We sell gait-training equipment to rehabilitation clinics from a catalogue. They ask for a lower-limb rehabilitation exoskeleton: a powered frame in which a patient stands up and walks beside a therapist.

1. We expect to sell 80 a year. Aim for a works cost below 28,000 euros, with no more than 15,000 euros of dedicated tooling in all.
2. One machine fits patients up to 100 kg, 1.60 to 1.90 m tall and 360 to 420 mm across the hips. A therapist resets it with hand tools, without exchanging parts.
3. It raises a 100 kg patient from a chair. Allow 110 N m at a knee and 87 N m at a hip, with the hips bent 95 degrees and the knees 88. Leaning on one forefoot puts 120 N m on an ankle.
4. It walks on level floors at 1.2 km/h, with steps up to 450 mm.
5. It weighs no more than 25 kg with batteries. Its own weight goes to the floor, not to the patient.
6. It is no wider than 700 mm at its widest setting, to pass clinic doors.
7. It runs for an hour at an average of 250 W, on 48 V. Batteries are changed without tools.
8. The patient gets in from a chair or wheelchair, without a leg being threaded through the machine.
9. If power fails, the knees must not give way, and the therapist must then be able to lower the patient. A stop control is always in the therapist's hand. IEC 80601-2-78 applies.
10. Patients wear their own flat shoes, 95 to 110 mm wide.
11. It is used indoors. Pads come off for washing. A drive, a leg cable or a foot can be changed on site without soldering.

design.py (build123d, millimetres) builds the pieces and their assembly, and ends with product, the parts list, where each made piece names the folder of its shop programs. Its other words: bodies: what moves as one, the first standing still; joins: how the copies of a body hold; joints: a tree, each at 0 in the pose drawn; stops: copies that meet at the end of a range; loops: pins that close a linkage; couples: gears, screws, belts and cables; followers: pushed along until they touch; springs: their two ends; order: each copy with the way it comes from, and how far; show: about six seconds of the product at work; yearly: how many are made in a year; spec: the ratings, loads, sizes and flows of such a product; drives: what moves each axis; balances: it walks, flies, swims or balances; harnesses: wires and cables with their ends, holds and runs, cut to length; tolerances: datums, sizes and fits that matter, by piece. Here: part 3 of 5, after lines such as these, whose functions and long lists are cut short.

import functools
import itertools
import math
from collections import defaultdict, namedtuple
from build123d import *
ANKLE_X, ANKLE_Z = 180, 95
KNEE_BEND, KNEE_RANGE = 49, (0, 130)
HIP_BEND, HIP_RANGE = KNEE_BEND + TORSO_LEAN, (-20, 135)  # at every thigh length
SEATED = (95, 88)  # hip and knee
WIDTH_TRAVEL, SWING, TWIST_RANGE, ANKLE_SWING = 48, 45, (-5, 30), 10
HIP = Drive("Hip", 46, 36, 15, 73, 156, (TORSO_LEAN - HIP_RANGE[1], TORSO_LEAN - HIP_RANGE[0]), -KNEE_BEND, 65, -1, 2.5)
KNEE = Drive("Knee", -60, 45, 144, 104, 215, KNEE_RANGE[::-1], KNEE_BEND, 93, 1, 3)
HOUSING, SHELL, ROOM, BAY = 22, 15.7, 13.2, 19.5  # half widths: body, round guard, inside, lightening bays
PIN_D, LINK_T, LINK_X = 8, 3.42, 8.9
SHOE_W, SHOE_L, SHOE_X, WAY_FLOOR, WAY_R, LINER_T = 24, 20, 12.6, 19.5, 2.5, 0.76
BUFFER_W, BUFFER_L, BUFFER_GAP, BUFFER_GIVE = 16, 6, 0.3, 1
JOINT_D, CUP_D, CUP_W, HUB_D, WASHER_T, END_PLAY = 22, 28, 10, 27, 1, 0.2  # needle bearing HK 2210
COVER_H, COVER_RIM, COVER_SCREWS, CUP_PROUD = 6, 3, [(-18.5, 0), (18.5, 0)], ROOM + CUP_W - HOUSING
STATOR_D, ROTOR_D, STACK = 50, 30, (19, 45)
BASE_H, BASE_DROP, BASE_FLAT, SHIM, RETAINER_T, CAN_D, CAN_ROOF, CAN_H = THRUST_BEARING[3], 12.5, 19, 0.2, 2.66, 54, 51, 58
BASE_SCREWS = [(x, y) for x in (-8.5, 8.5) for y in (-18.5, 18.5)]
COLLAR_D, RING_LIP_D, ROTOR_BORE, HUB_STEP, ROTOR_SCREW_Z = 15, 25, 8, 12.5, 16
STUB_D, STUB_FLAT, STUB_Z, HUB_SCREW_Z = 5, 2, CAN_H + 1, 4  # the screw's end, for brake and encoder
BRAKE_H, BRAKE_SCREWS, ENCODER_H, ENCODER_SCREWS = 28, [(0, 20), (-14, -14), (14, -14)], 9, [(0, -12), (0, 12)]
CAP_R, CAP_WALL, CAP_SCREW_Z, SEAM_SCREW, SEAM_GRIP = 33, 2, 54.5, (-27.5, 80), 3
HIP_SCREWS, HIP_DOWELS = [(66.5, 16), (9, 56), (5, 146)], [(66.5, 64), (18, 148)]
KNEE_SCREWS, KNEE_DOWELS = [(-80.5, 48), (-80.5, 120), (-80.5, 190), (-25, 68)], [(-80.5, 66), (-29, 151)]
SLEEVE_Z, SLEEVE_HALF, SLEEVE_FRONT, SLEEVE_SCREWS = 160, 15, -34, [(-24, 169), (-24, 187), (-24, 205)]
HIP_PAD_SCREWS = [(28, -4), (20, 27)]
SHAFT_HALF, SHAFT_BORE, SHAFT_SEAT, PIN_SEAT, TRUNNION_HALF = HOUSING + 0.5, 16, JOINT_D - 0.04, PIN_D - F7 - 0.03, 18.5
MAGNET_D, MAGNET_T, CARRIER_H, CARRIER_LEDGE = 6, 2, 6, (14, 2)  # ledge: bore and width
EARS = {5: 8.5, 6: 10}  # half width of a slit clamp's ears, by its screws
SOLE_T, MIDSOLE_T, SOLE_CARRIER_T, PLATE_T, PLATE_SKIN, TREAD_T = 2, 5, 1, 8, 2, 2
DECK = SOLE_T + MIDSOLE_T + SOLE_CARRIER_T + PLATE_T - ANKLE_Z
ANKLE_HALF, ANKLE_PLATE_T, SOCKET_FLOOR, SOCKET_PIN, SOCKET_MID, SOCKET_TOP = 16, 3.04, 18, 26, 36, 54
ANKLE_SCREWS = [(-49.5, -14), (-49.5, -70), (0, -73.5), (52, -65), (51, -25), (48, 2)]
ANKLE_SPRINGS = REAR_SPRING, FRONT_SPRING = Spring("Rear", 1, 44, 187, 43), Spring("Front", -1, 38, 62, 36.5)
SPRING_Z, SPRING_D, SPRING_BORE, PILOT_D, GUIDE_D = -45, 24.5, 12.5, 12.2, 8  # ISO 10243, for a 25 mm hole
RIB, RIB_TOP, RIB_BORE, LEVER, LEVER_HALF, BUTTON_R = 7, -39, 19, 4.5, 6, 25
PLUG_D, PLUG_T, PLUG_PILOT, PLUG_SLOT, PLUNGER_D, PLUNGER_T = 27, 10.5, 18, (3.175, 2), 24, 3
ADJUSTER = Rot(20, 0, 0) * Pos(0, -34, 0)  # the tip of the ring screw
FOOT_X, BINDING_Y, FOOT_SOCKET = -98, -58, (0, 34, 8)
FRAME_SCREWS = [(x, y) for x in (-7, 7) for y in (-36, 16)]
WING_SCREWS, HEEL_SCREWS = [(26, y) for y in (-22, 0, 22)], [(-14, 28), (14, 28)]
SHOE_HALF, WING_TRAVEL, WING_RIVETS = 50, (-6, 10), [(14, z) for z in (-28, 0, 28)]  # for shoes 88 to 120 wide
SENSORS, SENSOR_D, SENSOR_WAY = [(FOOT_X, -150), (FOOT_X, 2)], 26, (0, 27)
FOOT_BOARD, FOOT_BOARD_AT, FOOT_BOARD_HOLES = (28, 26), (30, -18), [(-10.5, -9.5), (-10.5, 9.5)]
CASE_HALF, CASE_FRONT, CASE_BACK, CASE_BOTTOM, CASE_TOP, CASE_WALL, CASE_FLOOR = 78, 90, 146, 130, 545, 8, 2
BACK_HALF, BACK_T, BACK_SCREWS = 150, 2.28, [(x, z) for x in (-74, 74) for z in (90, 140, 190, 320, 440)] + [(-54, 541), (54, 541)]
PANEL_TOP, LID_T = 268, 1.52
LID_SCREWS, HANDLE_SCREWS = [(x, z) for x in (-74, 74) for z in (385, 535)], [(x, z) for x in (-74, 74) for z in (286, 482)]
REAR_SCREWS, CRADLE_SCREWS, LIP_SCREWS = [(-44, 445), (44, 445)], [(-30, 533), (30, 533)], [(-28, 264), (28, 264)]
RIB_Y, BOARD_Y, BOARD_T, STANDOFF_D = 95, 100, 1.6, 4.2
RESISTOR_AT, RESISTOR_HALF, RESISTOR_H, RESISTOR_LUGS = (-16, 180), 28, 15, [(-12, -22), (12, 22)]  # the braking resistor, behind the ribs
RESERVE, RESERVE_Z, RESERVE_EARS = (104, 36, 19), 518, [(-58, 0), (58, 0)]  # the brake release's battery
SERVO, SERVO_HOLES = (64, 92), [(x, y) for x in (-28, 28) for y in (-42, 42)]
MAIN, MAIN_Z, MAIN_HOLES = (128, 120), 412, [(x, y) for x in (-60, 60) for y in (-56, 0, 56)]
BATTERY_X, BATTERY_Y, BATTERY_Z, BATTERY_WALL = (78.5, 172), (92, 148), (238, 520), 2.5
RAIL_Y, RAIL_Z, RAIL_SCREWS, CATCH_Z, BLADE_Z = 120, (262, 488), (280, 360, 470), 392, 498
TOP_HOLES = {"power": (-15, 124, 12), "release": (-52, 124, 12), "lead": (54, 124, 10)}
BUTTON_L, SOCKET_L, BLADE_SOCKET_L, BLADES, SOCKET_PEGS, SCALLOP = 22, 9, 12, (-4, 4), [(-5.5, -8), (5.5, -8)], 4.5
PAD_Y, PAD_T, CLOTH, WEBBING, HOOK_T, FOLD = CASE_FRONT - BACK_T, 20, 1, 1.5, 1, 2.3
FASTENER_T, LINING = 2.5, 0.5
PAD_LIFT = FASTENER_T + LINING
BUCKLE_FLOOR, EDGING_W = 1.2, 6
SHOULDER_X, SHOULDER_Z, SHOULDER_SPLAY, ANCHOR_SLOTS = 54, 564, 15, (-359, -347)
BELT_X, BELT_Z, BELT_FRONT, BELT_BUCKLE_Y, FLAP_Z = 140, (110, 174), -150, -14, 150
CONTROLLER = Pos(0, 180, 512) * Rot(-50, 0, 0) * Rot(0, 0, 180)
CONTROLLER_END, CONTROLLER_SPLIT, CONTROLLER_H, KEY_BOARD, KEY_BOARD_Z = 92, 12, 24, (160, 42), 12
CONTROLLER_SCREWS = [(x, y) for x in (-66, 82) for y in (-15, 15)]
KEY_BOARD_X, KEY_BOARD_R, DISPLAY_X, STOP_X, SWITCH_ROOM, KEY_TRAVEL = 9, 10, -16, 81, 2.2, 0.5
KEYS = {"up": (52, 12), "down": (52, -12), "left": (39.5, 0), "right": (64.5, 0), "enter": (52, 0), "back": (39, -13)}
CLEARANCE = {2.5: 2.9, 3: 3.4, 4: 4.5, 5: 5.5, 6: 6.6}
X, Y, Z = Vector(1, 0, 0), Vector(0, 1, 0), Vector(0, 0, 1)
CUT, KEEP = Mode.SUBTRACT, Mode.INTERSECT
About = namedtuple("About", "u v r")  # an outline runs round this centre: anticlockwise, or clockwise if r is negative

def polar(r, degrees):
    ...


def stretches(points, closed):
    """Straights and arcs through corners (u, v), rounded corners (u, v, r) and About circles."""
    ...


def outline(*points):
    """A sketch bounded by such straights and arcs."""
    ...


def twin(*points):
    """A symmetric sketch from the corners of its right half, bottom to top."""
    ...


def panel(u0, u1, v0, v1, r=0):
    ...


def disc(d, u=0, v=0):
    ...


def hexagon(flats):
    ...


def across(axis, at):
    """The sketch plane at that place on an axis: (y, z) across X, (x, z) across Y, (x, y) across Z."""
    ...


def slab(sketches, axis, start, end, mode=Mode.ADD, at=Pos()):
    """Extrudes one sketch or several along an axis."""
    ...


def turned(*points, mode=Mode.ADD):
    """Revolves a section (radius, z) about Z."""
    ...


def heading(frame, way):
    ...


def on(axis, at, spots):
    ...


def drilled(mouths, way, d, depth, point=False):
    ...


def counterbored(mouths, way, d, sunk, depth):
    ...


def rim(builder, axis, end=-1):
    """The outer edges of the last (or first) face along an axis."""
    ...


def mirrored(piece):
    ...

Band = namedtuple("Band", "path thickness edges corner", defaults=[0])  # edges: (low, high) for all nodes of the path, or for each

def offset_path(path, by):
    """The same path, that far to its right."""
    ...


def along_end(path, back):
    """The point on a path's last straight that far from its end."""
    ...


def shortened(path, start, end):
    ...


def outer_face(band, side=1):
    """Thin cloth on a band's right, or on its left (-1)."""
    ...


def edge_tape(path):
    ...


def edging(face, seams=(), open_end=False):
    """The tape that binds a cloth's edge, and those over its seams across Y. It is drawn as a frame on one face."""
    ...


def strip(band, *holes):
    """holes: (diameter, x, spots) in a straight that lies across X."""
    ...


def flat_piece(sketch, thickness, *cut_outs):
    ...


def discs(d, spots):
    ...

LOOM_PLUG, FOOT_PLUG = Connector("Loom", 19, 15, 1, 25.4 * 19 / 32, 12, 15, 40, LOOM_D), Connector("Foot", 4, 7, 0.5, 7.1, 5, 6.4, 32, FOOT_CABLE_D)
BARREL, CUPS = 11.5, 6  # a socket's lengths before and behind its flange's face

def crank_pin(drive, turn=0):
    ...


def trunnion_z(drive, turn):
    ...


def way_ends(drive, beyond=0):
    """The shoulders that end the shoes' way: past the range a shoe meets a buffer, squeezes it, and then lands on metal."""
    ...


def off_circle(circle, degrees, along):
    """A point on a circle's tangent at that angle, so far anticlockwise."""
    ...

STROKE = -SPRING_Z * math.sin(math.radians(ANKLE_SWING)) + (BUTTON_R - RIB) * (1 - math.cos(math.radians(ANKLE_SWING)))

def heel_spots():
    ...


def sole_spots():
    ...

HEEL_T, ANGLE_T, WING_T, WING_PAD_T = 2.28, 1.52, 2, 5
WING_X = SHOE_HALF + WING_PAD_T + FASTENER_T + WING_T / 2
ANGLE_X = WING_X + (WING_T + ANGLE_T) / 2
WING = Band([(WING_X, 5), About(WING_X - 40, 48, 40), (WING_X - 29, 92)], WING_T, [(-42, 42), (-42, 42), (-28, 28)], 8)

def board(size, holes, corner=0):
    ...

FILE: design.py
def make_handle_frame():
    """The therapist's grips bow out from the lid between two cross bars."""
    low, high = HANDLE_SCREWS[0][1], HANDLE_SCREWS[1][1]
    side = [(14, low + 9, 24), (40, low, 24), (68, low, 24), (70, low + 60, 50), (70, high - 60, 50), (68, high, 12)]
    with BuildPart() as p:
        with BuildLine() as path:
            FilletPolyline((0, low + 9, 24), *side, (0, high, 12), radius=20)
        sweep(Plane((0, low + 9, 24), z_dir=X) * disc(22), path.wire())
        sweep(Plane((0, low + 9, 24), z_dir=X) * disc(14), path.wire(), mode=CUT)
        mirror(about=Plane.YZ)
        for x, z in HANDLE_SCREWS:
            slab(panel(x - 18 * (x > 0) - 6, x + 18 * (x < 0) + 6, z - 7, z + 7, 6.5), Z, 0, 28 if z == low else 16)
        slab([panel(side * CASE_HALF, side * BATTERY_X[1], low - 8, high + 8) for side in (-1, 1)], Z, 0, 1, CUT)  # the batteries slide past the feet
        counterbored(on(Z, 60, HANDLE_SCREWS), -Z, 4, 53, 60)
        drilled([(0, low + 9, 24), (0, high, 12), *[(x, (low + high) / 2, 50) for x in (-70, 70)]], -Z, 6, 12)  # let the powder out
    return p.part


def make_battery_rail():
    """A T-rail on the case's side (along Y here), with the sprung catch that keeps the battery down."""
    with BuildPart() as p:
        slab(twin((8, 0), (8, 3.4), (13, 3.4), (13, 7)), Y, *RAIL_Z)
        slab(panel(-4.8, 4.8, CATCH_Z - 1.5, CATCH_Z + 30), Z, 0, 7, CUT)
        slab(outline((CATCH_Z - 0.5, 2), (CATCH_Z + 30, 2), (CATCH_Z + 30, 7), (CATCH_Z + 8, 7), (CATCH_Z + 2.4, 8.6), (CATCH_Z + 1.1, 8.6), (CATCH_Z, 7), (CATCH_Z - 0.5, 7)), X, -4, 4)
        counterbored([(0, z, 7) for z in RAIL_SCREWS], -Z, 4, 4, 7)
    return p.part


def battery_plan(inset, inner):
    (x0, x1), (y0, y1) = BATTERY_X, BATTERY_Y
    return outline((x0 + inner, y0 + inset), (x1 - 11 - inset / 2, y0 + inset, 5), (x1 - inset, y0 + 11 + inset / 2, 5), (x1 - inset, y1 - inset, 3), (x0 + inner, y1 - inset))


def battery_side(inset):
    return outline((70, BATTERY_Z[0] + inset), (150 - inset / 2, BATTERY_Z[0] + inset, 20), (BATTERY_X[1] + 1 - inset, BATTERY_Z[0] + 18 + inset / 2, 20), (BATTERY_X[1] + 1 - inset, 540), (70, 540))


@functools.cache
def make_battery_case_left():
    top, face = BATTERY_Z[1] - BATTERY_WALL, CASE_HALF
    with BuildPart() as room:
        slab(battery_plan(BATTERY_WALL, BATTERY_WALL), Z, BATTERY_Z[0], top)
        slab(panel(face, face + 10.5, RAIL_Y - 16, RAIL_Y + 16), Z, BATTERY_Z[0], top, CUT)
        slab(battery_side(BATTERY_WALL), Y, *BATTERY_Y, KEEP)
    with BuildPart() as p:
        slab(battery_plan(0, 0), Z, BATTERY_Z[0], top)
        slab(battery_side(0), Y, *BATTERY_Y, KEEP)
        add(room.part, mode=CUT)
        slab([panel(face, face + 4, RAIL_Y - 8.4, RAIL_Y + 8.4), panel(face + 3, face + 7.4, RAIL_Y - 13.4, RAIL_Y + 13.4)], Z, BATTERY_Z[0], RAIL_Z[1], CUT)
        slab(panel(face, face + 7.4, RAIL_Y - 8.4, RAIL_Y + 8.4), Z, RAIL_Z[1], BLADE_Z + 9, CUT)
        slab(panel(face, face + 12, RAIL_Y - 8.4, RAIL_Y + 8.4), Z, BLADE_Z + 9, top, CUT)  # the pack's contacts
        slab(panel(RAIL_Y - 5, RAIL_Y + 5, CATCH_Z - 0.2, CATCH_Z + 10), X, face + 7, face + 8.9, CUT)  # notch for the catch
        slab(panel(82, 90, 380, 410, 2), Y, BATTERY_Y[1], BATTERY_Y[1] + 3)  # thumb tab
    return p.part


def make_battery_case_right():
    return mirrored(make_battery_case_left())


@functools.cache
def make_battery_lid_left():
    top = BATTERY_Z[1]
    with BuildPart() as p:
        slab(battery_plan(0, 0), Z, top - BATTERY_WALL, top)
        chamfer(rim(p, Axis.Z), 1.2)
        slab(battery_plan(BATTERY_WALL + 0.2, 10.2), Z, top - 5, top - BATTERY_WALL)
    return p.part


def make_battery_lid_right():
    return mirrored(make_battery_lid_left())


def make_cell_stack():
    """26 cells of size 18650 in their holder, with protection board and a contact block with a blade for each pole; about the rail."""
    with BuildPart() as p:
        slab([disc(18.4, y, 274 + 19 * row) for y in (-9.5, 9.5) for row in range(13)], X, 16, 81)
        slab(panel(-21, 21, 262, BATTERY_Z[1] - 5), X, 10.5, 19)
        slab(panel(-20, 20, 263, 513), X, 78, 83)
        slab(panel(-8, 8, BLADE_Z + 9, BATTERY_Z[1] - 5), X, 1, 10.5)
        slab([panel(2, 6, y - 0.4, y + 0.4) for y in BLADES], Z, BLADE_Z, BLADE_Z + 9)
    return p.part


def make_battery_socket():
    with BuildPart() as p:
        slab(panel(-8, 8, -9.8, 9), Z, 0, 7)
        slab([panel(x - 0.4, x + 0.4, -1, 9) for x in BLADES], Z, 1.5, 6.3, CUT)
        slab(disc(12), Z, -BLADE_SOCKET_L, 0)
        slab(discs(2.5, SOCKET_PEGS), Z, -3, 0)
    return p.part


def make_braking_resistor():
    """Its four leads, two of them from the thermal switch potted in it, leave by its upper end."""
    with BuildPart() as p:
        slab(panel(-8, 8, -RESISTOR_HALF, RESISTOR_HALF), Z, 0, RESISTOR_H)
        slab([panel(x / 2, x * 1.33, y - 4.5, y + 4.5) for x, y in RESISTOR_LUGS], Z, 0, 3)
        drilled(on(Z, 0, RESISTOR_LUGS), Z, 3.4, 3)
    return p.part


def make_reserve_battery():
    """About the face of its ears."""
    length, width, height = RESERVE
    with BuildPart() as p:
        slab(panel(-length / 2, length / 2, -width / 2, width / 2, 2), Z, -4.5, height - 4.5)
        slab(panel(-length / 2 - 11, length / 2 + 11, -5, 5, 4), Z, 0, BOARD_T)
        drilled(on(Z, 0, RESERVE_EARS), Z, CLEARANCE[3], BOARD_T)
    return p.part


def make_guarded_button(d):
    """Its head lies 4 deep in a collar, out of reach of a palm or sleeve."""
    with BuildPart() as p:
        turned((0, -BUTTON_L), (d / 2, -BUTTON_L), (d / 2, 0), (d / 2 + 2.5, 0), (d / 2 + 2.5, 6, 0.8), (d / 2 + 0.5, 6), (d / 2 + 0.5, 1), (d / 2 - 1, 1), (d / 2 - 1, 2), (0, 2))
    return p.part


def make_panel_button(d):
    with BuildPart() as p:
        turned((0, -BUTTON_L), (d / 2, -BUTTON_L), (d / 2, 0), (d / 2 + 1.5, 0), (d / 2 + 1, 2), (d / 2 - 2, 2), (d / 2 - 2, 4, 1), (0, 4))
    return p.part


def make_servo_board():
    return board(SERVO, SERVO_HOLES)


def make_main_board():
    return board(MAIN, MAIN_HOLES)


# ======== Hand controller ========
def controller_plan(inset):
    return outline(About(71, 0, 28 - inset), (0, 24.5 - inset, 600), (inset - CONTROLLER_END, 29 - inset, 20 - inset), (inset - CONTROLLER_END, inset - 29, 20 - inset), (0, inset - 24.5, 600))


LEAD_Z, RIM_H, CRADLE_MAGNETS = 12, 0.8, [(-25, 0), (25, 0)]


def make_controller_back():
    with BuildPart() as p:
        slab(controller_plan(0), Z, 0, CONTROLLER_SPLIT)
        fillet(rim(p, Axis.Z, 0), 5)
        slab(controller_plan(2.5), Z, 3, CONTROLLER_SPLIT, CUT)
        slab(discs(8.5, CONTROLLER_SCREWS) + discs(5, [(46, 6), (58, -6), (74, 0)]), Z, 3, KEY_BOARD_Z)
        slab(discs(14, CRADLE_MAGNETS), Z, 3, 4.5)
        drilled(on(Z, 0, CRADLE_MAGNETS), Z, 10.2, 3)
        counterbored(on(Z, 0, CONTROLLER_SCREWS), Z, 3, 6, 20)
        drilled([(-95, 0, LEAD_Z)], X, 10.2, 8)
    return p.part


def key_shape(kind, grow=0):
    if kind == "arrow":
        return outline((-5 - grow, -4 - grow, 1), (5 + grow, -4 - grow, 1), (5 + grow, 2 + grow / 2, 3), (0, 5.5 + grow, 2), (-5 - grow, 2 + grow / 2, 3))
    if kind == "side":
        return twin((5 + grow, -4 - grow, 1), (5 + grow, 4.5 + grow, 4.8 + grow))
    return hexagon(10.5 + 2 * grow) if kind == "enter" else disc(9 + 2 * grow)


KEY_TURNS, KEY_KINDS = {"up": 0, "left": 90, "down": 180, "right": 270}, {"up": "arrow", "down": "arrow", "left": "side", "right": "side"}
POINTER = [(-2.5, -1.5), (2.5, -1.5), (0, 2.2)]
KEY_RELIEFS = {"arrow": POINTER, "side": POINTER, "enter": [(-3.2, 0), (-0.8, -2.6), (3.2, 1.8), (2.2, 2.7), (-0.8, -0.6), (-2.2, 0.9)]}  # to find them by touch


def key_place(name):
    return Pos(*KEYS[name]) * Rot(0, 0, KEY_TURNS.get(name, 0))


def make_controller_front():
    deck = KEY_BOARD_Z + BOARD_T
    with BuildPart() as p:
        slab(controller_plan(0), Z, CONTROLLER_SPLIT, CONTROLLER_H)
        fillet(rim(p, Axis.Z), 5)
        slab(disc(20, 3 - CONTROLLER_END), Z, CONTROLLER_H - 1.8, CONTROLLER_H, CUT)  # the scallop round the lead's boss
        revolve(Pos(-CONTROLLER_END, 0, LEAD_Z) * outline((0, 0), (12, 0), (12, 11.8, 5), (0, 11.8, 1)), Axis((0, 0, LEAD_Z), X), 180)
        slab(panel(STOP_X - 10.8, STOP_X + 10.8, -17.3, 17.3, 10.3), Z, CONTROLLER_H - 1, CONTROLLER_H + RIM_H)  # the rim that guards the stop button
        slab(controller_plan(2.5), Z, CONTROLLER_SPLIT, CONTROLLER_H - 4, CUT)
        slab(discs(8, CONTROLLER_SCREWS), Z, deck, CONTROLLER_H - 4)
        drilled(on(Z, deck, CONTROLLER_SCREWS), Z, 4, 6.5)  # M3 inserts
        loft([across(Z, z) * panel(DISPLAY_X - w, DISPLAY_X + w, -h, h, 3) for z, w, h in ((CONTROLLER_H - 4, 42, 13.5), (CONTROLLER_H, 44.5, 16))], mode=CUT)
        loft([across(Z, z) * panel(STOP_X - w, STOP_X + w, -h, h, w - 0.5) for z, w, h in ((CONTROLLER_H - 2.5, 6.5, 9), (CONTROLLER_H + RIM_H, 9.5, 16))], mode=CUT)
        slab([key_place(k) * key_shape(KEY_KINDS.get(k, k), 0.3) for k in KEYS] + [disc(11, STOP_X, 0)], Z, deck, CONTROLLER_H, CUT)
        drilled([(-95, 0, LEAD_Z)], X, 10.2, 8)
    return p.part


def key(kind):
    """Stands over its switch, captive by its flange; about the board's top face."""
    under = CONTROLLER_H - 4 - KEY_BOARD_Z - BOARD_T
    with BuildPart() as p:
        slab(key_shape(kind), Z, KEY_TRAVEL, under + 6)
        fillet(rim(p, Axis.Z), 0.9)
        if kind in KEY_RELIEFS:
            slab(outline(*KEY_RELIEFS[kind]), Z, under + 6, under + 6.4)
        slab(key_shape(kind, 0.9), Z, under - 1.2, under)
        slab(disc(7), Z, 0, SWITCH_ROOM, CUT)
    return p.part


def make_arrow_key():
    return key("arrow")


def make_side_key():
    return key("side")


def make_enter_key():
    return key("enter")


def make_back_key():
    return key("back")


def make_key_board():
    return board(KEY_BOARD, [(x - KEY_BOARD_X, y) for x, y in CONTROLLER_SCREWS], KEY_BOARD_R)


def make_stop_button():
    with BuildPart() as p:
        turned((0, 0), (6, 0), (6, 6), (5.2, 6), (5.2, 12, 2), (0, 12))
    return p.part


def make_controller_cradle():
    """The controller lies on its slope between two lips, held by magnets. Its hood lies on the case's top, round the power button."""
    face, hood = CASE_BACK + LID_T, CASE_TOP + 2.5
    slope = [tuple((CONTROLLER * Pos(0, v, w)).position)[1:] for v, w in ((-32, -4), (-32, 7), (-28, 7), (-28, 0), (28, 0), (28, 7), (32, 7), (32, -3))]
    with BuildPart() as p:
        slab(outline((face, 497), (180, 497), *slope, (face + 5, 529), (face + 5, hood, 4), (102, hood, 2), (102, CASE_TOP), (face, CASE_TOP)), X, -40, 40)
        x, y, d = TOP_HOLES["power"]
        slab(disc(d + 9, x, y), Z, hood, hood + 2)
        slab(disc(d + 4, x, y), Z, CASE_TOP, hood + 2, CUT)
        slab(panel(0, 34, 108, 134, 3), Z, hood - 0.5, hood, CUT)  # seat of the rating plate
        slab(disc(120, 0, face + 62.5), Z, 538, hood, CUT)  # finger scallop
        slab(outline((face, 500.5), (178, 500.5, 2), (157, 526, 2), (face, 526)), X, -36, 36, CUT)
        drilled([(CONTROLLER * Pos(*m)).position for m in CRADLE_MAGNETS], heading(CONTROLLER, -Z), 10.2, 3)
        counterbored(on(Y, face + 30, CRADLE_SCREWS), -Y, 3, 25, 30)
    return p.part


def make_lead_socket():
    with BuildPart() as p:
        turned((0, -SOCKET_L), (5, -SOCKET_L), (5, 0), (6.5, 0), (6.5, 1.5), (3.5, 1.5), (3.5, -5), (0, -5))
    return p.part


def make_coiled_lead():
    """Retractile cord with a moulded plug at each end, hanging behind the left battery."""
    plug, socket = (CONTROLLER * Pos(-CONTROLLER_END, 0, LEAD_Z)).position, Vector(*TOP_HOLES["lead"][:2], CASE_TOP)
    hang = Edge.make_spline([(138, 192, 470), (168, 192, 380), (172, 186, 318), (140, 178, 300), (112, 172, 345), (100, 168, 440)])
    turns, coil = 44, []
    for i in range(6 * turns + 1):
        along = hang % (i / 6 / turns)
        out = along.cross(Y).normalized()
        u, v = polar(6, 60 * i)
        coil.append(hang @ (i / 6 / turns) + out * u + along.cross(out) * v)
    ribs = [corner for z in range(9, 24, 3) for corner in ((3.5, z), (3.5, z + 1.5), (6.5 - z / 12, z + 1.5), (6.5 - z / 12, z + 3))]
    relief = Solid.revolve(Plane.XZ * outline((0, -5), (3.5, -5), (3.5, 1.5), (6, 1.5), (6, 9), *ribs, (0, 24)), 360, Axis.Z)
    spring = Edge.make_spline(coil)
    runs = [Edge.make_spline([plug + X * 22, plug + Vector(44, 0, -18), coil[0]], [X, spring % 0]),
            *[spring.trim(i / 22, (i + 1) / 22) for i in range(22)],
            Edge.make_spline([coil[-1], (92, 162, 500), (80, 150, 570), socket + Vector(8, 8, 40), socket + Z * 22], [spring % 1, -Z])]
    with BuildPart() as p:
        sweep(Plane(runs[0] @ 0, z_dir=X) * disc(4.6), Wire(runs), clean=False)
        add([Plane(plug, z_dir=X) * relief, Plane(socket) * relief], clean=False)
    return p.part


# ======== Textiles ========
def back_pad_plan(inset):
    return twin((124 - inset, 130 + inset, 20 - inset), (127 - inset, 270, 200), (124 - inset, 385, 120), (76 - inset, 480, 80), (72 - inset, 548 - inset, 20 - inset))


def sacral_pad_plan(inset):
    return twin((104 - inset, 4 + inset, 22 - inset), (128 - inset, 127 - inset, 18 - inset))


def lumbar_pad_plan(inset):
    return panel(inset - 38, 38 - inset, inset - 48, 48 - inset, 20 - inset)


def hip_pad_plan(inset):
    return panel(inset - 44, 44 - inset, inset - 39, 39 - inset, 36 - inset)


CUSHION_H = PAD_T - PAD_LIFT
CUSHIONS = {"Back": (back_pad_plan, CUSHION_H, 10), "Sacral": (sacral_pad_plan, CUSHION_H, 10), "Lumbar": (lumbar_pad_plan, CUSHION_H, 12), "Hip": (hip_pad_plan, 9, 7)}  # plan, height, edge radius
FASTENERS = {"Back": [(side * x, z) for side in (-1, 1) for x, z in ((102, 165), (102, 225), (88, 400))], "Sacral": [(-85, 55), (85, 55)], "Lumbar": [(0, 0)], "Hip": [(0, 3)]}


def cushion(name, inset):
    plan, height, r = CUSHIONS[name]
    with BuildPart() as p:
        slab(plan(inset), Z, 0, height - inset)
        fillet(rim(p, Axis.Z), r - inset)
    return p.part


def pad_cover(name):
    with BuildPart() as p:
        add(cushion(name, 0))
        add(cushion(name, CLOTH), mode=CUT)
    return p.part


def pad_foam(name):
    plan, height, r = CUSHIONS[name]
    return flat_piece(plan(r / 2), height - CLOTH)


def pad_lining(name):
    """Closes a pad's back."""
    return flat_piece(CUSHIONS[name][0](0), LINING)


def make_back_pad_cover():
    return pad_cover("Back")


def make_back_pad_foam():
    return pad_foam("Back")


def make_back_pad_lining():
    return pad_lining("Back")


def make_sacral_pad_cover():
    return pad_cover("Sacral")


def make_sacral_pad_foam():
    return pad_foam("Sacral")


def make_sacral_pad_lining():
    return pad_lining("Sacral")


def make_lumbar_pad_cover():
    return pad_cover("Lumbar")


def make_lumbar_pad_foam():
    return pad_foam("Lumbar")


def make_lumbar_pad_lining():
    return pad_lining("Lumbar")


def make_hip_pad_cover():
    return pad_cover("Hip")


def make_hip_pad_foam():
    return pad_foam("Hip")


def make_hip_pad_lining():
    return pad_lining("Hip")


def make_hip_pad_backing():
    return flat_piece(hip_pad_plan(0), 2, *discs(CLEARANCE[3], [(side * y, -z) for side in (-1, 1) for y, z in HIP_PAD_SCREWS]))


SEAT_T = 4
SEAT_Y = CASE_FRONT + FASTENER_T + SEAT_T / 2
SEAT_FLAP = Band([(SEAT_Y, 40), (SEAT_Y, -18, 14), (30, -42)], SEAT_T, [(-112, 112), (-150, 150), (-120, 120)], 18)
SEAT_END = stretches(outer_face(SEAT_FLAP).path, False)[-1]
BEHIND = CASE_FRONT - BACK_T / 2 + FOLD  # webbings loop through a slot and round the back plate's edge, and are stitched to themselves
# Shoulder straps lie in planes that splay outward from the slots in the back plate
SHOULDER_PATH = [(58, -30), About(-8, -125, 95), About(-33, -180, 70), (-16, -274)]
SHOULDER_STRAP, SHOULDER_PAD = Band(offset_path(SHOULDER_PATH, 4), 2, (-28, 28), 18), Band(offset_path(SHOULDER_PATH, -1), 8, (-27, 27), 18)
CHEST_HALF, CHEST_BUCKLE, CHEST_TAIL, CHEST_Y, CHEST_Z = 110, -22, 45, -111, SHOULDER_Z - 180 * math.cos(math.radians(SHOULDER_SPLAY))
D_RINGS, BELT_WRAP = [(-8, 128, 0), (16, 186, 180)], 62  # a third joins the right belt tails, which leave the flap so far round its bend

RAIL_PATH, TAIL_PATH = offset_path(SHOULDER_PATH, 6.5), offset_path(SHOULDER_PATH, 5 + WEBBING / 2)
SHOULDER_SLEEVE = Band([(-2, RAIL_PATH[0][1]), RAIL_PATH[1], off_circle(RAIL_PATH[1], 120, 4)], 3, (-22, 22), 2)  # it covers the piping's end
SHOULDER_RAIL = Band([off_circle(RAIL_PATH[1], 125, -4), *RAIL_PATH[1:-1], along_end(RAIL_PATH, 54)], 3, (-4, 4))  # the piping on which the chest strap slides
TAIL = stretches(TAIL_PATH, False)[-1]
# The upper webbing runs through a cam buckle on the strap, and 70 mm more lie over the sleeve
OVER_SLEEVE, IN_BUCKLE = offset_path(SHOULDER_SLEEVE.path, (SHOULDER_SLEEVE.thickness + WEBBING) / 2), TAIL_PATH[0][1] + BUCKLE_FLOOR
UPPER_WEBBING = Band([(72, WEBBING + 0.2), (BEHIND, 19, 2.5), (BEHIND, 0, 2.5), (66, 0, 10), (40, IN_BUCKLE, 10), (7, IN_BUCKLE, 4), (0, OVER_SLEEVE[0][1], 4), *OVER_SLEEVE[1:]], WEBBING, (-12.5, 12.5))
# The lower webbing goes round the bar between two slots, and is box-stitched to itself; it comes back from the release buckle with 120 mm to spare
LADDER_BAR = along_end(offset_path(TAIL_PATH, FOLD), 16)
LOWER_RUN = [along_end(TAIL_PATH, -3), (PAD_Y - 0.3, ANCHOR_SLOTS[0] + 0.6)]
LOWER_LAP = offset_path(LOWER_RUN, -WEBBING - 0.1)
LOWER_WEBBING = Band([along_end(offset_path(LOWER_RUN, WEBBING + 0.5), 25), About(*LADDER_BAR, -FOLD), (*LOWER_RUN[0], 20), (*LOWER_RUN[1], FOLD), (BEHIND, LOWER_RUN[1][1], FOLD),
                      (BEHIND, ANCHOR_SLOTS[1] - 0.6, FOLD), (*along_end(LOWER_LAP, 17), 6), along_end(LOWER_LAP, 55)], WEBBING, (-12.5, 12.5))
BELT_TAIL = BELT_X + WEBBING + 0.1
FLAP_T, FLAP_R = 5, 94
FLAP_X = BELT_X - (WEBBING + FLAP_T) / 2 - BUCKLE_FLOOR
FLAP_BEND = About(FLAP_X - FLAP_R, BELT_FRONT + FLAP_T / 2 + FLAP_R, -FLAP_R)
BELT_R = BELT_X - FLAP_BEND.u
# Each webbing runs through a cam buckle on its flap, with 170 mm to spare: the belt closes on 800 to 1200 mm
BELT_WEBBING = Band([(BELT_TAIL, 12), (BELT_TAIL, BEHIND - 2 * FOLD, FOLD), About(BACK_HALF - 1, BEHIND - FOLD, FOLD), (BELT_X, BEHIND, FOLD), FLAP_BEND._replace(r=-BELT_R),
                     off_circle(FLAP_BEND._replace(r=BELT_R), -BELT_WRAP, -30)], WEBBING, (-25, 25))
UNDERLAP = BELT_FRONT + 1.5 * FLAP_T + HOOK_T
INNER_FLAP = Band([(FLAP_X, 10), FLAP_BEND, About(FLAP_BEND.u + 29.5, UNDERLAP + 20, -20), (-30, UNDERLAP)], FLAP_T, [(-60, 75), (-78, 78), (-78, 78), (-72, 72)], 16)
OUTER_FLAP = Band([(FLAP_X, 10), FLAP_BEND, (-42, BELT_FRONT + FLAP_T / 2)], FLAP_T, [(-75, 60), (-80, 80), (-76, 76)], 16)
INNER_FLAP_EDGING, OUTER_FLAP_EDGING, FLAP_SEAMS = outer_face(INNER_FLAP, -1), outer_face(OUTER_FLAP, -1), (-30, -48)
SHOULDER_EDGING = edge_tape(shortened(outer_face(SHOULDER_STRAP).path, SHOULDER_STRAP.corner, SHOULDER_STRAP.corner))


def make_seat_flap():
    return strip(SEAT_FLAP)


def make_seat_flap_edging():
    """Lies on the flap's free end."""
    length, (_, (_, root), (_, tip)) = (SEAT_END.end - SEAT_END.start).length, SEAT_FLAP.edges
    return flat_piece(twin((root, 0), (tip, length, SEAT_FLAP.corner)), LINING, twin((root - EDGING_W, -1), (tip - EDGING_W / 2, length - EDGING_W, SEAT_FLAP.corner - EDGING_W)))


def make_shoulder_strap_edging():
    return strip(SHOULDER_EDGING)


def make_shoulder_strap():
    return strip(SHOULDER_STRAP)


def make_shoulder_pad():
    return strip(SHOULDER_PAD)


def make_shoulder_strap_rail():
    return strip(SHOULDER_RAIL)


def make_shoulder_strap_sleeve():
    return strip(SHOULDER_SLEEVE)


def make_upper_shoulder_webbing():
    return strip(UPPER_WEBBING)


def make_lower_shoulder_webbing():
    return strip(LOWER_WEBBING)


def make_belt_webbing():
    return strip(BELT_WEBBING)


def make_inner_abdominal_flap():
    return strip(INNER_FLAP)


def make_outer_abdominal_flap():
    return strip(OUTER_FLAP)


def make_inner_flap_edging():
    return edging(INNER_FLAP_EDGING, FLAP_SEAMS, open_end=True)


def make_outer_flap_edging():
    return edging(OUTER_FLAP_EDGING, FLAP_SEAMS)


def make_abdominal_hook_tape():
    """Sewn inside the outer flap; it closes on the inner flap's loop pile."""
    return flat_piece(panel(-35, 23, -64, 64, 10), HOOK_T)


def make_short_chest_strap():
    return flat_piece(panel(-CHEST_HALF, CHEST_BUCKLE - 1, -10, 10, 3), WEBBING)


def make_long_chest_strap():
    return flat_piece(panel(CHEST_BUCKLE + 1, CHEST_HALF, -10, 10, 3), WEBBING)


def make_chest_strap_tail():
    """The strap's spare length; it is drawn as a piece of its own."""
    return flat_piece(panel(-10, 10, -150, 10, 3), WEBBING)


def make_chest_slider():
    with BuildPart() as p:
        slab(panel(-10, 10, -13, 13, 3), Z, 0, 4)
        slab([panel(-7, 7, v - 1, v + 1) for v in (-7.5, -2.5, 2.5, 7.5)], Z, 2, 4, CUT)
    return p.part


def make_back_pad_panel():
    """Stitched down the middle of the back pad."""
    return flat_piece(twin((52, 240, 3), (58, 508, 3)), CLOTH)


def make_back_pad_band():
    """Stitched across the back pad's top."""
    return flat_piece(panel(-60, 60, 510, 535, 6), CLOTH)


def make_sacral_pad_panel():
    return flat_piece(panel(-62, 62, 16, 84, 3), LINING)


def make_sacral_pad_band():
    return flat_piece(panel(-106, 106, 90, 115, 3), LINING)


def make_pull_tab():
    return flat_piece(panel(-24, -2, -19, 19, 2), WEBBING)


def make_d_ring():
    with BuildPart() as p:
        sweep(Plane((0, 0, 0), z_dir=Y) * disc(4), outline((0, 21, 4), (0, -21, 4), (26, -21, 20), (26, 21, 20)).outer_wire())
    return p.part


# ======== Where each copy stands, what holds it, and the order of assembly ========
PLACES, BODIES, JOINS, ORDER = defaultdict(list), {"torso": []}, [], []
JOINTS, LOOPS, COUPLES, FOLLOWERS, STOPS, DRIVES, SPRINGS = [], [], [], [], [], [], []
NAMED = {}  # copies that later steps and the wiring refer to
HAND, FACE = {1: "left", -1: "right"}, {1: "outer", -1: "inner"}


def locked(hand, but=None):
    """Under "after" stands a pose in which the joint can be run through; only the lock pin really bars one."""
    return {f"{hand} {setting}": 0 for setting in ("hip width", "donning swing", "thigh rotation", "thigh length") if setting != but}


def stretched_out(hand, joint):
    """A leg is adjusted with its knee straight and its foot off the floor; the other settings stay locked."""
    return {f"{hand} knee": -KNEE_BEND, f"{hand} hip": 0, **locked(hand, joint)}


def seated(hand, joint):
    return {f"{hand} knee": SEATED[1] - KNEE_BEND, f"{hand} hip": SEATED[0] - HIP_BEND, **locked(hand, joint)}


def facing(point, z, x=None):
    return Plane(point, x_dir=x, z_dir=z).location


def spots(axis, at, places, way):
    return [facing(p, way) for p in on(axis, at, places)]


class Bench:
    """Places copies on one body, in one frame, and notes the steps. On the right side (-1) all places are mirrored."""

    def __init__(self, frame, body, side=1, steps=ORDER):
        self.frame, self.body, self.side, self.steps = frame, body, side, steps

    def to(self, body=None, frame=None):
        return Bench(frame or self.frame, body or self.body, self.side, self.steps)

    def aside(self, body=None, frame=None):
        return Bench(frame or self.frame, body or self.body, self.side, [])

    def flip(self, v):
        x, y, z = v
        return Vector(self.side * x, y, z)

    def point(self, *p):
        return [round(v, 4) for v in (self.frame * Pos(self.flip(p))).position]

    def way(self, v):
        return [round(c, 7) for c in heading(self.frame, self.flip(v)).normalized()]

    def copy(self, name, at=Pos(), even=X):
        """even: the axis along which the piece is symmetric; a name with {} is handed."""
        name, plane = name.format(HAND[self.side]), Plane(at)
        x, z = (self.flip(v) * (self.side if even == axis else 1) for v, axis in ((plane.x_dir, X), (plane.z_dir, Z)))
        PLACES[name].append(self.frame * facing(self.flip(plane.origin), z, x))
        BODIES.setdefault(self.body, []).append(f"{name}-{len(PLACES[name])}")
        return BODIES[self.body][-1]

    def step(self, copies, come=None, travel=60):
        how = {"in_place": come} if isinstance(come, str) else {} if come is None else {"from": self.way(come), "travel": travel}
        self.steps.append({"put": copies, **how})

    def put(self, name, at=Pos(), come=None, travel=60, even=X, **joins):
        copy = self.copy(name, at, even)
        self.step([copy], come, travel)
        JOINS.extend([copy, other, join] for join, other in joins.items())
        return copy

    def screws(self, size, places, travel=None, lock="thread lock"):
        copies = [self.copy(f"{size}, {lock}", at) for at in places]
        self.step(copies, heading(places[0], Z), travel or float(size.rpartition("x")[2]) + 20)
        return copies

    def group(self, name, built, come, travel=60):
        name = f"{HAND[self.side]} {name}"
        self.steps.append({"group": name, "steps": built.steps})
        self.step([f"@{name}"], come, travel)

    def bearing(self, name, at, come, shaft_body, travel=60):
        rings = [self.copy(f"{name} outer ring", at), self.to(shaft_body).copy(f"{name} inner ring", at)]
        self.step(rings, come, travel)
        return rings[0]

    def joint(self, name, kind, moves, at, axis, span=None, **more):
        name = f"{HAND[self.side]} {name}"
        JOINTS.append({"name": name, "type": kind, "on": self.body, "moves": moves, "at": self.point(*at), "axis": self.way(axis), **({"range": list(span)} if span else {}), **more})
        return name


def own_bench(copy):
    name, number = copy.rsplit("-", 1)
    return Bench(PLACES[name][int(number) - 1], None)


def build_motor(b, drive, tag):
    """Bearings, rotor, stator, brake and encoder, stacked on the ball screw's journal."""
    b = b.to(frame=b.frame * Pos(0, drive.screw_y, drive.top))
    spin = f"{tag} screw"
    b.put("Motor base", Pos(), Z, 115)
    b.put("Bearing shim", Pos(0, 0, -BASE_H - SHIM), Z, 110)
    for z in (-BASE_H, 0):
        b.bearing("Thrust bearing", Pos(0, 0, z), Z, spin, 110)
    b.put("Bearing retainer", Pos(0, 0, BASE_H), Z, 100)
    b.screws("Button screw M4x20", spots(Z, BASE_H + RETAINER_T, BASE_SCREWS, Z))
    r = b.aside(spin)
    hub = r.put("Rotor hub")
    rotor = r.put("Motor rotor", Pos(), Z, glue=hub)
    b.group(f"{drive.name} rotor", r, Z, 100)
    b.to(spin).put("Rotor set screw, thread lock", facing((0, 11.5, ROTOR_SCREW_Z), Y), Y, 30)
    b.to(spin).put("Rotor nut, thread lock", Pos(0, 0, STACK[1]), Z)
    c = b.aside()
    can = c.put("Motor can")
    JOINS.append([c.bearing("Tail bearing", Pos(0, 0, CAN_ROOF + 0.5), -Z, spin), can, "press"])
    stator = c.put("Motor stator", Pos(), -Z, glue=can)
    b.group(f"{drive.name} stator", c, Z, 100)
    for way in (Y, -Y):
        b.screws("Button screw M3x6", [facing(way * CAN_D / 2 + Z * BASE_H / 2, way)], 8)
    top, flat = CAN_H, X * b.side
    if drive is KNEE:
        brake = [b.copy("Knee brake", Pos(0, 0, top)), b.to(spin).copy("Knee brake hub", Pos(0, 0, top))]
        b.step(brake, Z)
        b.screws("Cap screw M3x30", spots(Z, top + BRAKE_H - 3.5, BRAKE_SCREWS, Z))
        b.to(spin).put("Hub set screw, thread lock", facing(flat * (STUB_FLAT + 4) + Z * (top + HUB_SCREW_Z), flat), flat, 30)
        NAMED[tag, "brake"], top = brake[0], top + BRAKE_H
    encoder = [b.copy("Motor encoder", Pos(0, 0, top)), b.to(spin).copy("Motor encoder disc", Pos(0, 0, top))]
    b.step(encoder, Z, 20)
    b.screws("Cap screw M3x8", spots(Z, top + 3, ENCODER_SCREWS, Z))
    b.to(spin).put("Hub set screw, thread lock", facing(flat * (STUB_FLAT + 4) + Z * (top + HUB_SCREW_Z), flat), flat, 30)
    NAMED[tag, "can"], NAMED[tag, "stator"], NAMED[tag, "encoder"] = can, stator, encoder[0]
    return [stator, rotor]


def build_linkage(b, drive, tag):
    """Crank, links, yoke, shoes and ball screw, as they are laid into the housing."""
    z, (pin_y, pin_z) = trunnion_z(drive, drive.pose), crank_pin(drive, drive.pose)
    along = Vector(0, drive.screw_y - pin_y, z - pin_z).normalized()
    trunnion = Pos(0, drive.screw_y, z)

    def link_with_bush(bench, x):
        plate = bench.put(f"{drive.name} link", facing((x * LINK_X, pin_y, pin_z), X * x, along.cross(X * x)))
        bench.put("Link bush", trunnion * facing((x * LINK_X, 0, 0), X * x), X, 15, press=plate)
        return plate

    links = b.to(f"{tag} links")
    pin = links.put("Crank pin", facing((-12, pin_y, pin_z), X), X, 15, press=link_with_bush(links, -1))
    c = b.aside(f"{tag} crank", b.frame * Rot(drive.pose, 0, 0))
    crank = c.put("Hip knuckle {}" if drive is HIP else "Knee crank")
    c.put("Crank bush", facing((0, *crank_pin(drive)), X), X, 30, press=crank)
    sensed = X * drive.leads
    shaft = c.put("Joint shaft", facing((0, 0, 0), sensed), X * b.side, press=crank)
    carrier = c.put("Magnet carrier", facing(sensed * SHAFT_HALF, sensed), sensed, 15, glue=shaft)
    c.put("Encoder magnet", facing(sensed * (SHAFT_HALF - MAGNET_T), sensed), sensed, 15, glue=carrier)
    for way in (X, -X):
        c.put("Thrust washer", facing(way * (ROOM - WASHER_T - END_PLAY / 2), way), way, 20)
    b.group(f"{drive.name} crank", c, X, 50)
    y = b.aside(f"{tag} carriage")
    y.put("Nut yoke", trunnion)
    pair = [y.to(f"{tag} screw").copy(f"{drive.name} ball screw", Pos(0, drive.screw_y, drive.top)), y.copy(f"{drive.name} ball nut", trunnion)]
    y.step(pair, Z, 120)
    b.group(f"{drive.name} carriage", y, X, 50)
    second = links.aside()
    JOINS.append([pin, link_with_bush(second, 1), "press"])
    b.group(f"{drive.name} outer link", second, X, 30)
    for x in (-1, 1):
        b.to(f"{tag} carriage").put("Guide shoe", trunnion * facing((x * SHOE_X, 0, 0), X * x, Y), X * x, 20, press=y.steps[0]["put"][0])
    name = drive.name.lower()
    slide = b.joint(f"{name} carriage", "slide", f"{tag} carriage", (0, drive.screw_y, z), Z)
    b.to(f"{tag} carriage").joint(f"{name} links", "hinge", f"{tag} links", (0, drive.screw_y, z), X)
    spin = b.joint(f"{name} screw", "hinge", f"{tag} screw", (0, drive.screw_y, drive.top), Z)
    LOOPS.append({"between": [f"{tag} links", f"{tag} crank"], "at": b.point(0, pin_y, pin_z), "axis": b.way(X)})
    COUPLES.append({"follows": spin, "drive": slide, "ratio": -360 / drive.pitch, "between": pair, "unit": True})
    return crank


def fit_cap(b, drive, x):
    top = Pos(0, drive.screw_y, drive.top)
    b.put(f"{drive.name} {FACE[x]} cap {{}}", top, X * x, 33)
    if drive is HIP and x < 0:
        b.steps[-1] = {"put": b.steps[-1]["put"], "path": [[far * c for c in b.way(way)] for way, far in ((-X, 23), (Z - Y / 4, 160))]}  # down past the back plate's ear
    b.screws("Button screw M3x8", [top * facing((x * (CAP_R - 3.5), 0, CAP_SCREW_Z), X * x)], 15)


def build_drive(b, drive):
    """One hip or knee drive; gives its crank."""
    tag = f"{HAND[b.side]} {drive.name.lower()}"

    def half(bench, name, x):
        shell = bench.put(f"{drive.name} {name} half {{}}")
        for z, up in zip(way_ends(drive, BUFFER_L - BUFFER_GIVE), (1, -1)):
            bench.put("Stop buffer", facing((x * WAY_FLOOR, drive.screw_y, z), X * -x, Y * -x * up), X * -x, 30, glue=shell)
        for y in (-1, 1):
            flank = (x * (WAY_FLOOR - 3), drive.screw_y + y * (SHOE_W / 2 + LINER_T), sum(way_ends(drive)) / 2)
            bench.put(f"{drive.name} way liner", facing(flank, Y * -y, X), X * -x, 30, glue=shell)
        bench.put("Joint bearing", facing((x * ROOM, 0, 0), X * x), X * -x, 30, press=shell)
        return shell

    inner = half(b, "inner", -1)
    for at in spots(X, -8, HIP_DOWELS if drive is HIP else KNEE_DOWELS, X):
        b.put("Housing dowel", at, X, 20, press=inner)
    works = b.aside()
    crank = build_linkage(works, drive, tag)
    b.group(f"{drive.name} linkage", works, X, 50)
    if drive is KNEE:
        NAMED[tag, "clamp"] = b.put("Thigh clamp" if b.side == 1 else "Thigh clamp right", Pos(), X, 40)
    lid = b.aside()
    NAMED[tag, "outer"] = half(lid, "outer", 1)
    NAMED[tag, "inner"] = inner
    b.group(f"{drive.name} outer half", lid, X, 40)
    b.screws("Cap screw M4x25", spots(X, HOUSING - 5, HIP_SCREWS if drive is HIP else KNEE_SCREWS, X))
    for x in (-1, 1):
        if drive is KNEE:
            b.screws("Countersunk screw M5x16", spots(X, x * HOUSING, SLEEVE_SCREWS, X * x))
        c, at = b.aside(), facing((x * HOUSING, 0, 0), X * x, Y * x)
        if x == drive.leads:
            cover = NAMED[tag, "cover"] = c.put("Encoder cover", at)
            NAMED[tag, "joint encoder"] = c.put("Joint encoder", at, X * -x, 15, glue=cover)
            b.group(f"{drive.name} encoder cover", c, X * x, 20)
        else:
            b.put("Pivot cover", at, X * x, 20)
        b.screws("Button screw M3x8", spots(X, x * (HOUSING + COVER_RIM), COVER_SCREWS, X * x))
    motor = build_motor(b, drive, tag)
    bend, limits = (HIP_BEND, HIP_RANGE) if drive is HIP else (KNEE_BEND, KNEE_RANGE)
    joint = b.joint(drive.name.lower(), "hinge", f"{tag} crank", (0, 0, 0), X * b.side * (-1 if drive is HIP else 1), [a - bend for a in limits], after=locked(HAND[b.side]))
    DRIVES.append({"joint": joint, "by": motor, "speed": 200, **({"rated": 39, "peak": 100} if drive is HIP else {"rated": 44, "peak": 128, "brake": True})})
    return crank


def slit_clamp(b, size, places, side):
    """The screws across a slit, with their heads on that side, each in a steel insert."""
    d = int(size[1])
    b.step([b.copy(f"Steel insert M{d}", at) for at in spots(X, -side * EARS[d], places, X * -side)], X * -side, 20)
    b.screws(f"Cap screw {size}", spots(X, side * EARS[d], places, X * side), lock="spring washer")


def fit_socket(b, kind, at, wall):
    socket = b.put(f"{kind.name} socket", at, heading(at, -Z), BARREL + 2)
    b.put(f"{kind.name} socket nut", at * Pos(0, 0, wall), heading(at, Z), 15)
    return socket


def plug_in(b, kind, socket):
    """Gives the plug, on this bench's body."""
    return Bench(own_bench(socket).frame, b.body, 1, b.steps).put(f"{kind.name} plug", Pos(), Z, 12, snap=socket)


def padded(b, name, at, shell, come, travel):
    """A faced pad in a shell: the hook tape is bonded to the shell, the loop tape to the pad."""
    p = b.aside()
    foam = p.put(f"{name} pad", at, even=Z)
    p.put(f"{name} pad facing", at, Z, 150, even=Z, glue=foam)
    JOINS.append([p.put(f"{name} pad fastener", at, Z, 150, even=Z, glue=foam), shell, "glue"])
    b.group(f"{name} pad", p, come, travel)


def build_foot(b):
    """Soles, sensors, binding and ankle housing; gives the rocker."""
    hand = HAND[b.side]

    def layer(z, thickness):
        return Pos(0, 0, z + thickness * (b.side < 0))

    def side_plate(x):
        return facing((x * ANKLE_HALF + (x - b.side) * ANKLE_PLATE_T / 2, 0, 0), X * b.side, Y * b.side)

    frame = b.put("Ankle frame")
    b.put("Ankle plate", side_plate(-1), -X, 20)
    b.screws("Button screw M4x12", spots(X, -ANKLE_HALF - ANKLE_PLATE_T, ANKLE_SCREWS, -X))
    b.put("Ankle axle", facing((0, 0, 0), X), X, 45)
    holes = [(FOOT_BOARD_AT[0] + u, FOOT_BOARD_AT[1] + v) for u, v in FOOT_BOARD_HOLES]
    b.step([b.copy("Board spacer", at) for at in spots(X, -ANKLE_HALF, holes, X)], X, 35)
    NAMED[hand, "foot board"] = b.put("Foot board", facing((3 - ANKLE_HALF, *FOOT_BOARD_AT), X, Y), X, 35, even=Y)
    b.screws("Button screw M3x8", spots(X, 3 + BOARD_T - ANKLE_HALF, holes, X), 40)
    NAMED[hand, "foot socket"] = fit_socket(b, FOOT_PLUG, Pos(*FOOT_SOCKET[:2]), FOOT_SOCKET[2])
    r = b.aside(f"{hand} lower shank")
    rocker = r.put("Ankle rocker {}")
    for way in (X, -X):
        r.put("Ankle bush", facing(way * (ANKLE_HALF - 1), way), way, 20, press=rocker)
    buttons = [r.put("Lever button", facing((0, s.way * LEVER, SPRING_Z), Y * s.way), Y * s.way, 30, press=rocker) for s in ANKLE_SPRINGS]
    b.group("rocker", r, X, 45)
    b.steps[-1]["turn"] = {"at": b.point(0, 0, 0), "axis": [1, 0, 0], "angle": 21}  # the lever goes in behind the rib, and swings into its fork
    ends = {}
    for spring, button in zip(ANKLE_SPRINGS, buttons):
        way, body = Y * spring.way, f"{hand} {spring.name.lower()} plunger"
        face, near, far = (way * d + Z * SPRING_Z for d in (RIB, RIB + PLUNGER_T, RIB + PLUNGER_T + spring.fitted))
        pushed = b.to(body).put(f"{spring.name} plunger", facing(face, way), way, 65)
        SPRINGS.append({"copy": b.put(f"{spring.name} ankle spring", facing(near, way), way, 65), "from": [body, b.point(*near)], "to": [b.body, b.point(*far)]})
        ends[spring], seat_plug = [button, pushed], b.put("Spring plug", facing(far, way, X), way, 35, glue=frame)
        slide = b.joint(f"{spring.name.lower()} plunger", "slide", body, far - way * PLUG_PILOT, way, (0, round(STROKE, 1)))
        FOLLOWERS.append({"joint": slide, "between": [pushed, button], "toward": -1})
        STOPS.append({"joint": slide, "at": round(STROKE, 1), "between": [pushed, seat_plug]})
    a = b.aside()
    ring = a.put("Adjuster ring", ADJUSTER * Pos(0, 0, 49))
    stud = a.put("Adjuster stud", ADJUSTER * Pos(0, 0, 40), heading(ADJUSTER, -Z), 30, glue=ring)  # it turns freely in the frame
    a.put("Adjuster lock nut", ADJUSTER * Pos(0, 0, 12.37), heading(ADJUSTER, -Z), 30)
    b.group("adjuster", a, heading(ADJUSTER, Z), 50)
    plate = NAMED[hand, "footplate"] = b.put("Footplate {}", Pos(0, 0, DECK - PLATE_T), -Z, 20)
    b.screws("Button screw M5x16", spots(Z, DECK - PLATE_T, FRAME_SCREWS, -Z))
    NAMED[hand, "sensors"] = [b.put("Foot force sensor", Pos(*s, SOLE_T - ANKLE_Z), -Z, 20, glue=plate) for s in SENSORS]
    s, under = b.aside(), DECK - PLATE_T - SOLE_CARRIER_T
    carrier = s.put("Sole carrier", layer(under, SOLE_CARRIER_T), even=Z)
    midsole = s.put("Midsole", layer(SOLE_T - ANKLE_Z, MIDSOLE_T), -Z, 20, even=Z, glue=carrier)
    s.put("Sole", layer(-ANKLE_Z, SOLE_T), -Z, 20, even=Z, glue=midsole)
    b.group("sole", s, -Z, 20)
    b.screws("Button screw M3x6", spots(Z, under, sole_spots(), -Z), lock="nylon patch")
    b.put("Tread", Pos(FOOT_X, 0, DECK), Z, 20, glue=plate)
    b.put("Heel stop", facing((FOOT_X, 0, DECK), X, Y), Z, 20, even=Z)
    b.screws("Button screw M4x8", spots(Z, DECK + HEEL_T, heel_spots(), Z), lock="nylon patch")
    buckles, tip = [], stretches(offset_path(WING.path, WING_T / 2), False)[-1]
    for x in (1, -1):
        w, at = b.aside(), facing((FOOT_X, BINDING_Y, DECK), Y * -x, X * x)
        angle = w.put("Binding angle", at, even=Z)
        wing = w.put("Binding wing", at, X * -x, 20, even=Z)
        for spot in WING_RIVETS:
            w.put("Rivet washer", at * facing((WING_X - WING_T / 2, *spot), -X), X * -x, 15)
            w.put("Wing rivet", at * facing((ANGLE_X + ANGLE_T / 2, *spot), X), X * x, 15, stake=angle)
        tape = w.put("Binding pad fastener", at, -Y, 100, even=Z, sew=wing)
        w.put("Binding pad", at, -Y, 100, even=Z, sew=tape)
        buckles.append(w.put("Cam buckle 25", at * facing((tip.start + tip.end) / 2, (tip.end - tip.start).cross(Z), Z), Z, 20, sew=wing))
        b.group(f"{FACE[x]} binding", w, Z, 100)
        b.screws("Button screw M4x8", spots(Z, DECK + ANGLE_T, [(FOOT_X + x * u, BINDING_Y + v) for u, v in WING_SCREWS], Z), 12, "nylon patch")
    strap = b.put("Instep strap", at, "threaded", even=Z)
    JOINS.extend([buckle, strap, "clamp"] for buckle in buckles)
    r.joint("ankle", "hinge", b.body, (0, 0, 0), -X * b.side, (-ANKLE_SWING, ANKLE_SWING), after=stretched_out(hand, "ankle"))
    STOPS.extend({"joint": f"{hand} ankle", "at": at, "between": pair} for at, pair in ((ANKLE_SWING, ends[REAR_SPRING]), (-ANKLE_SWING, [rocker, stud])))
    return rocker, side_plate(1)
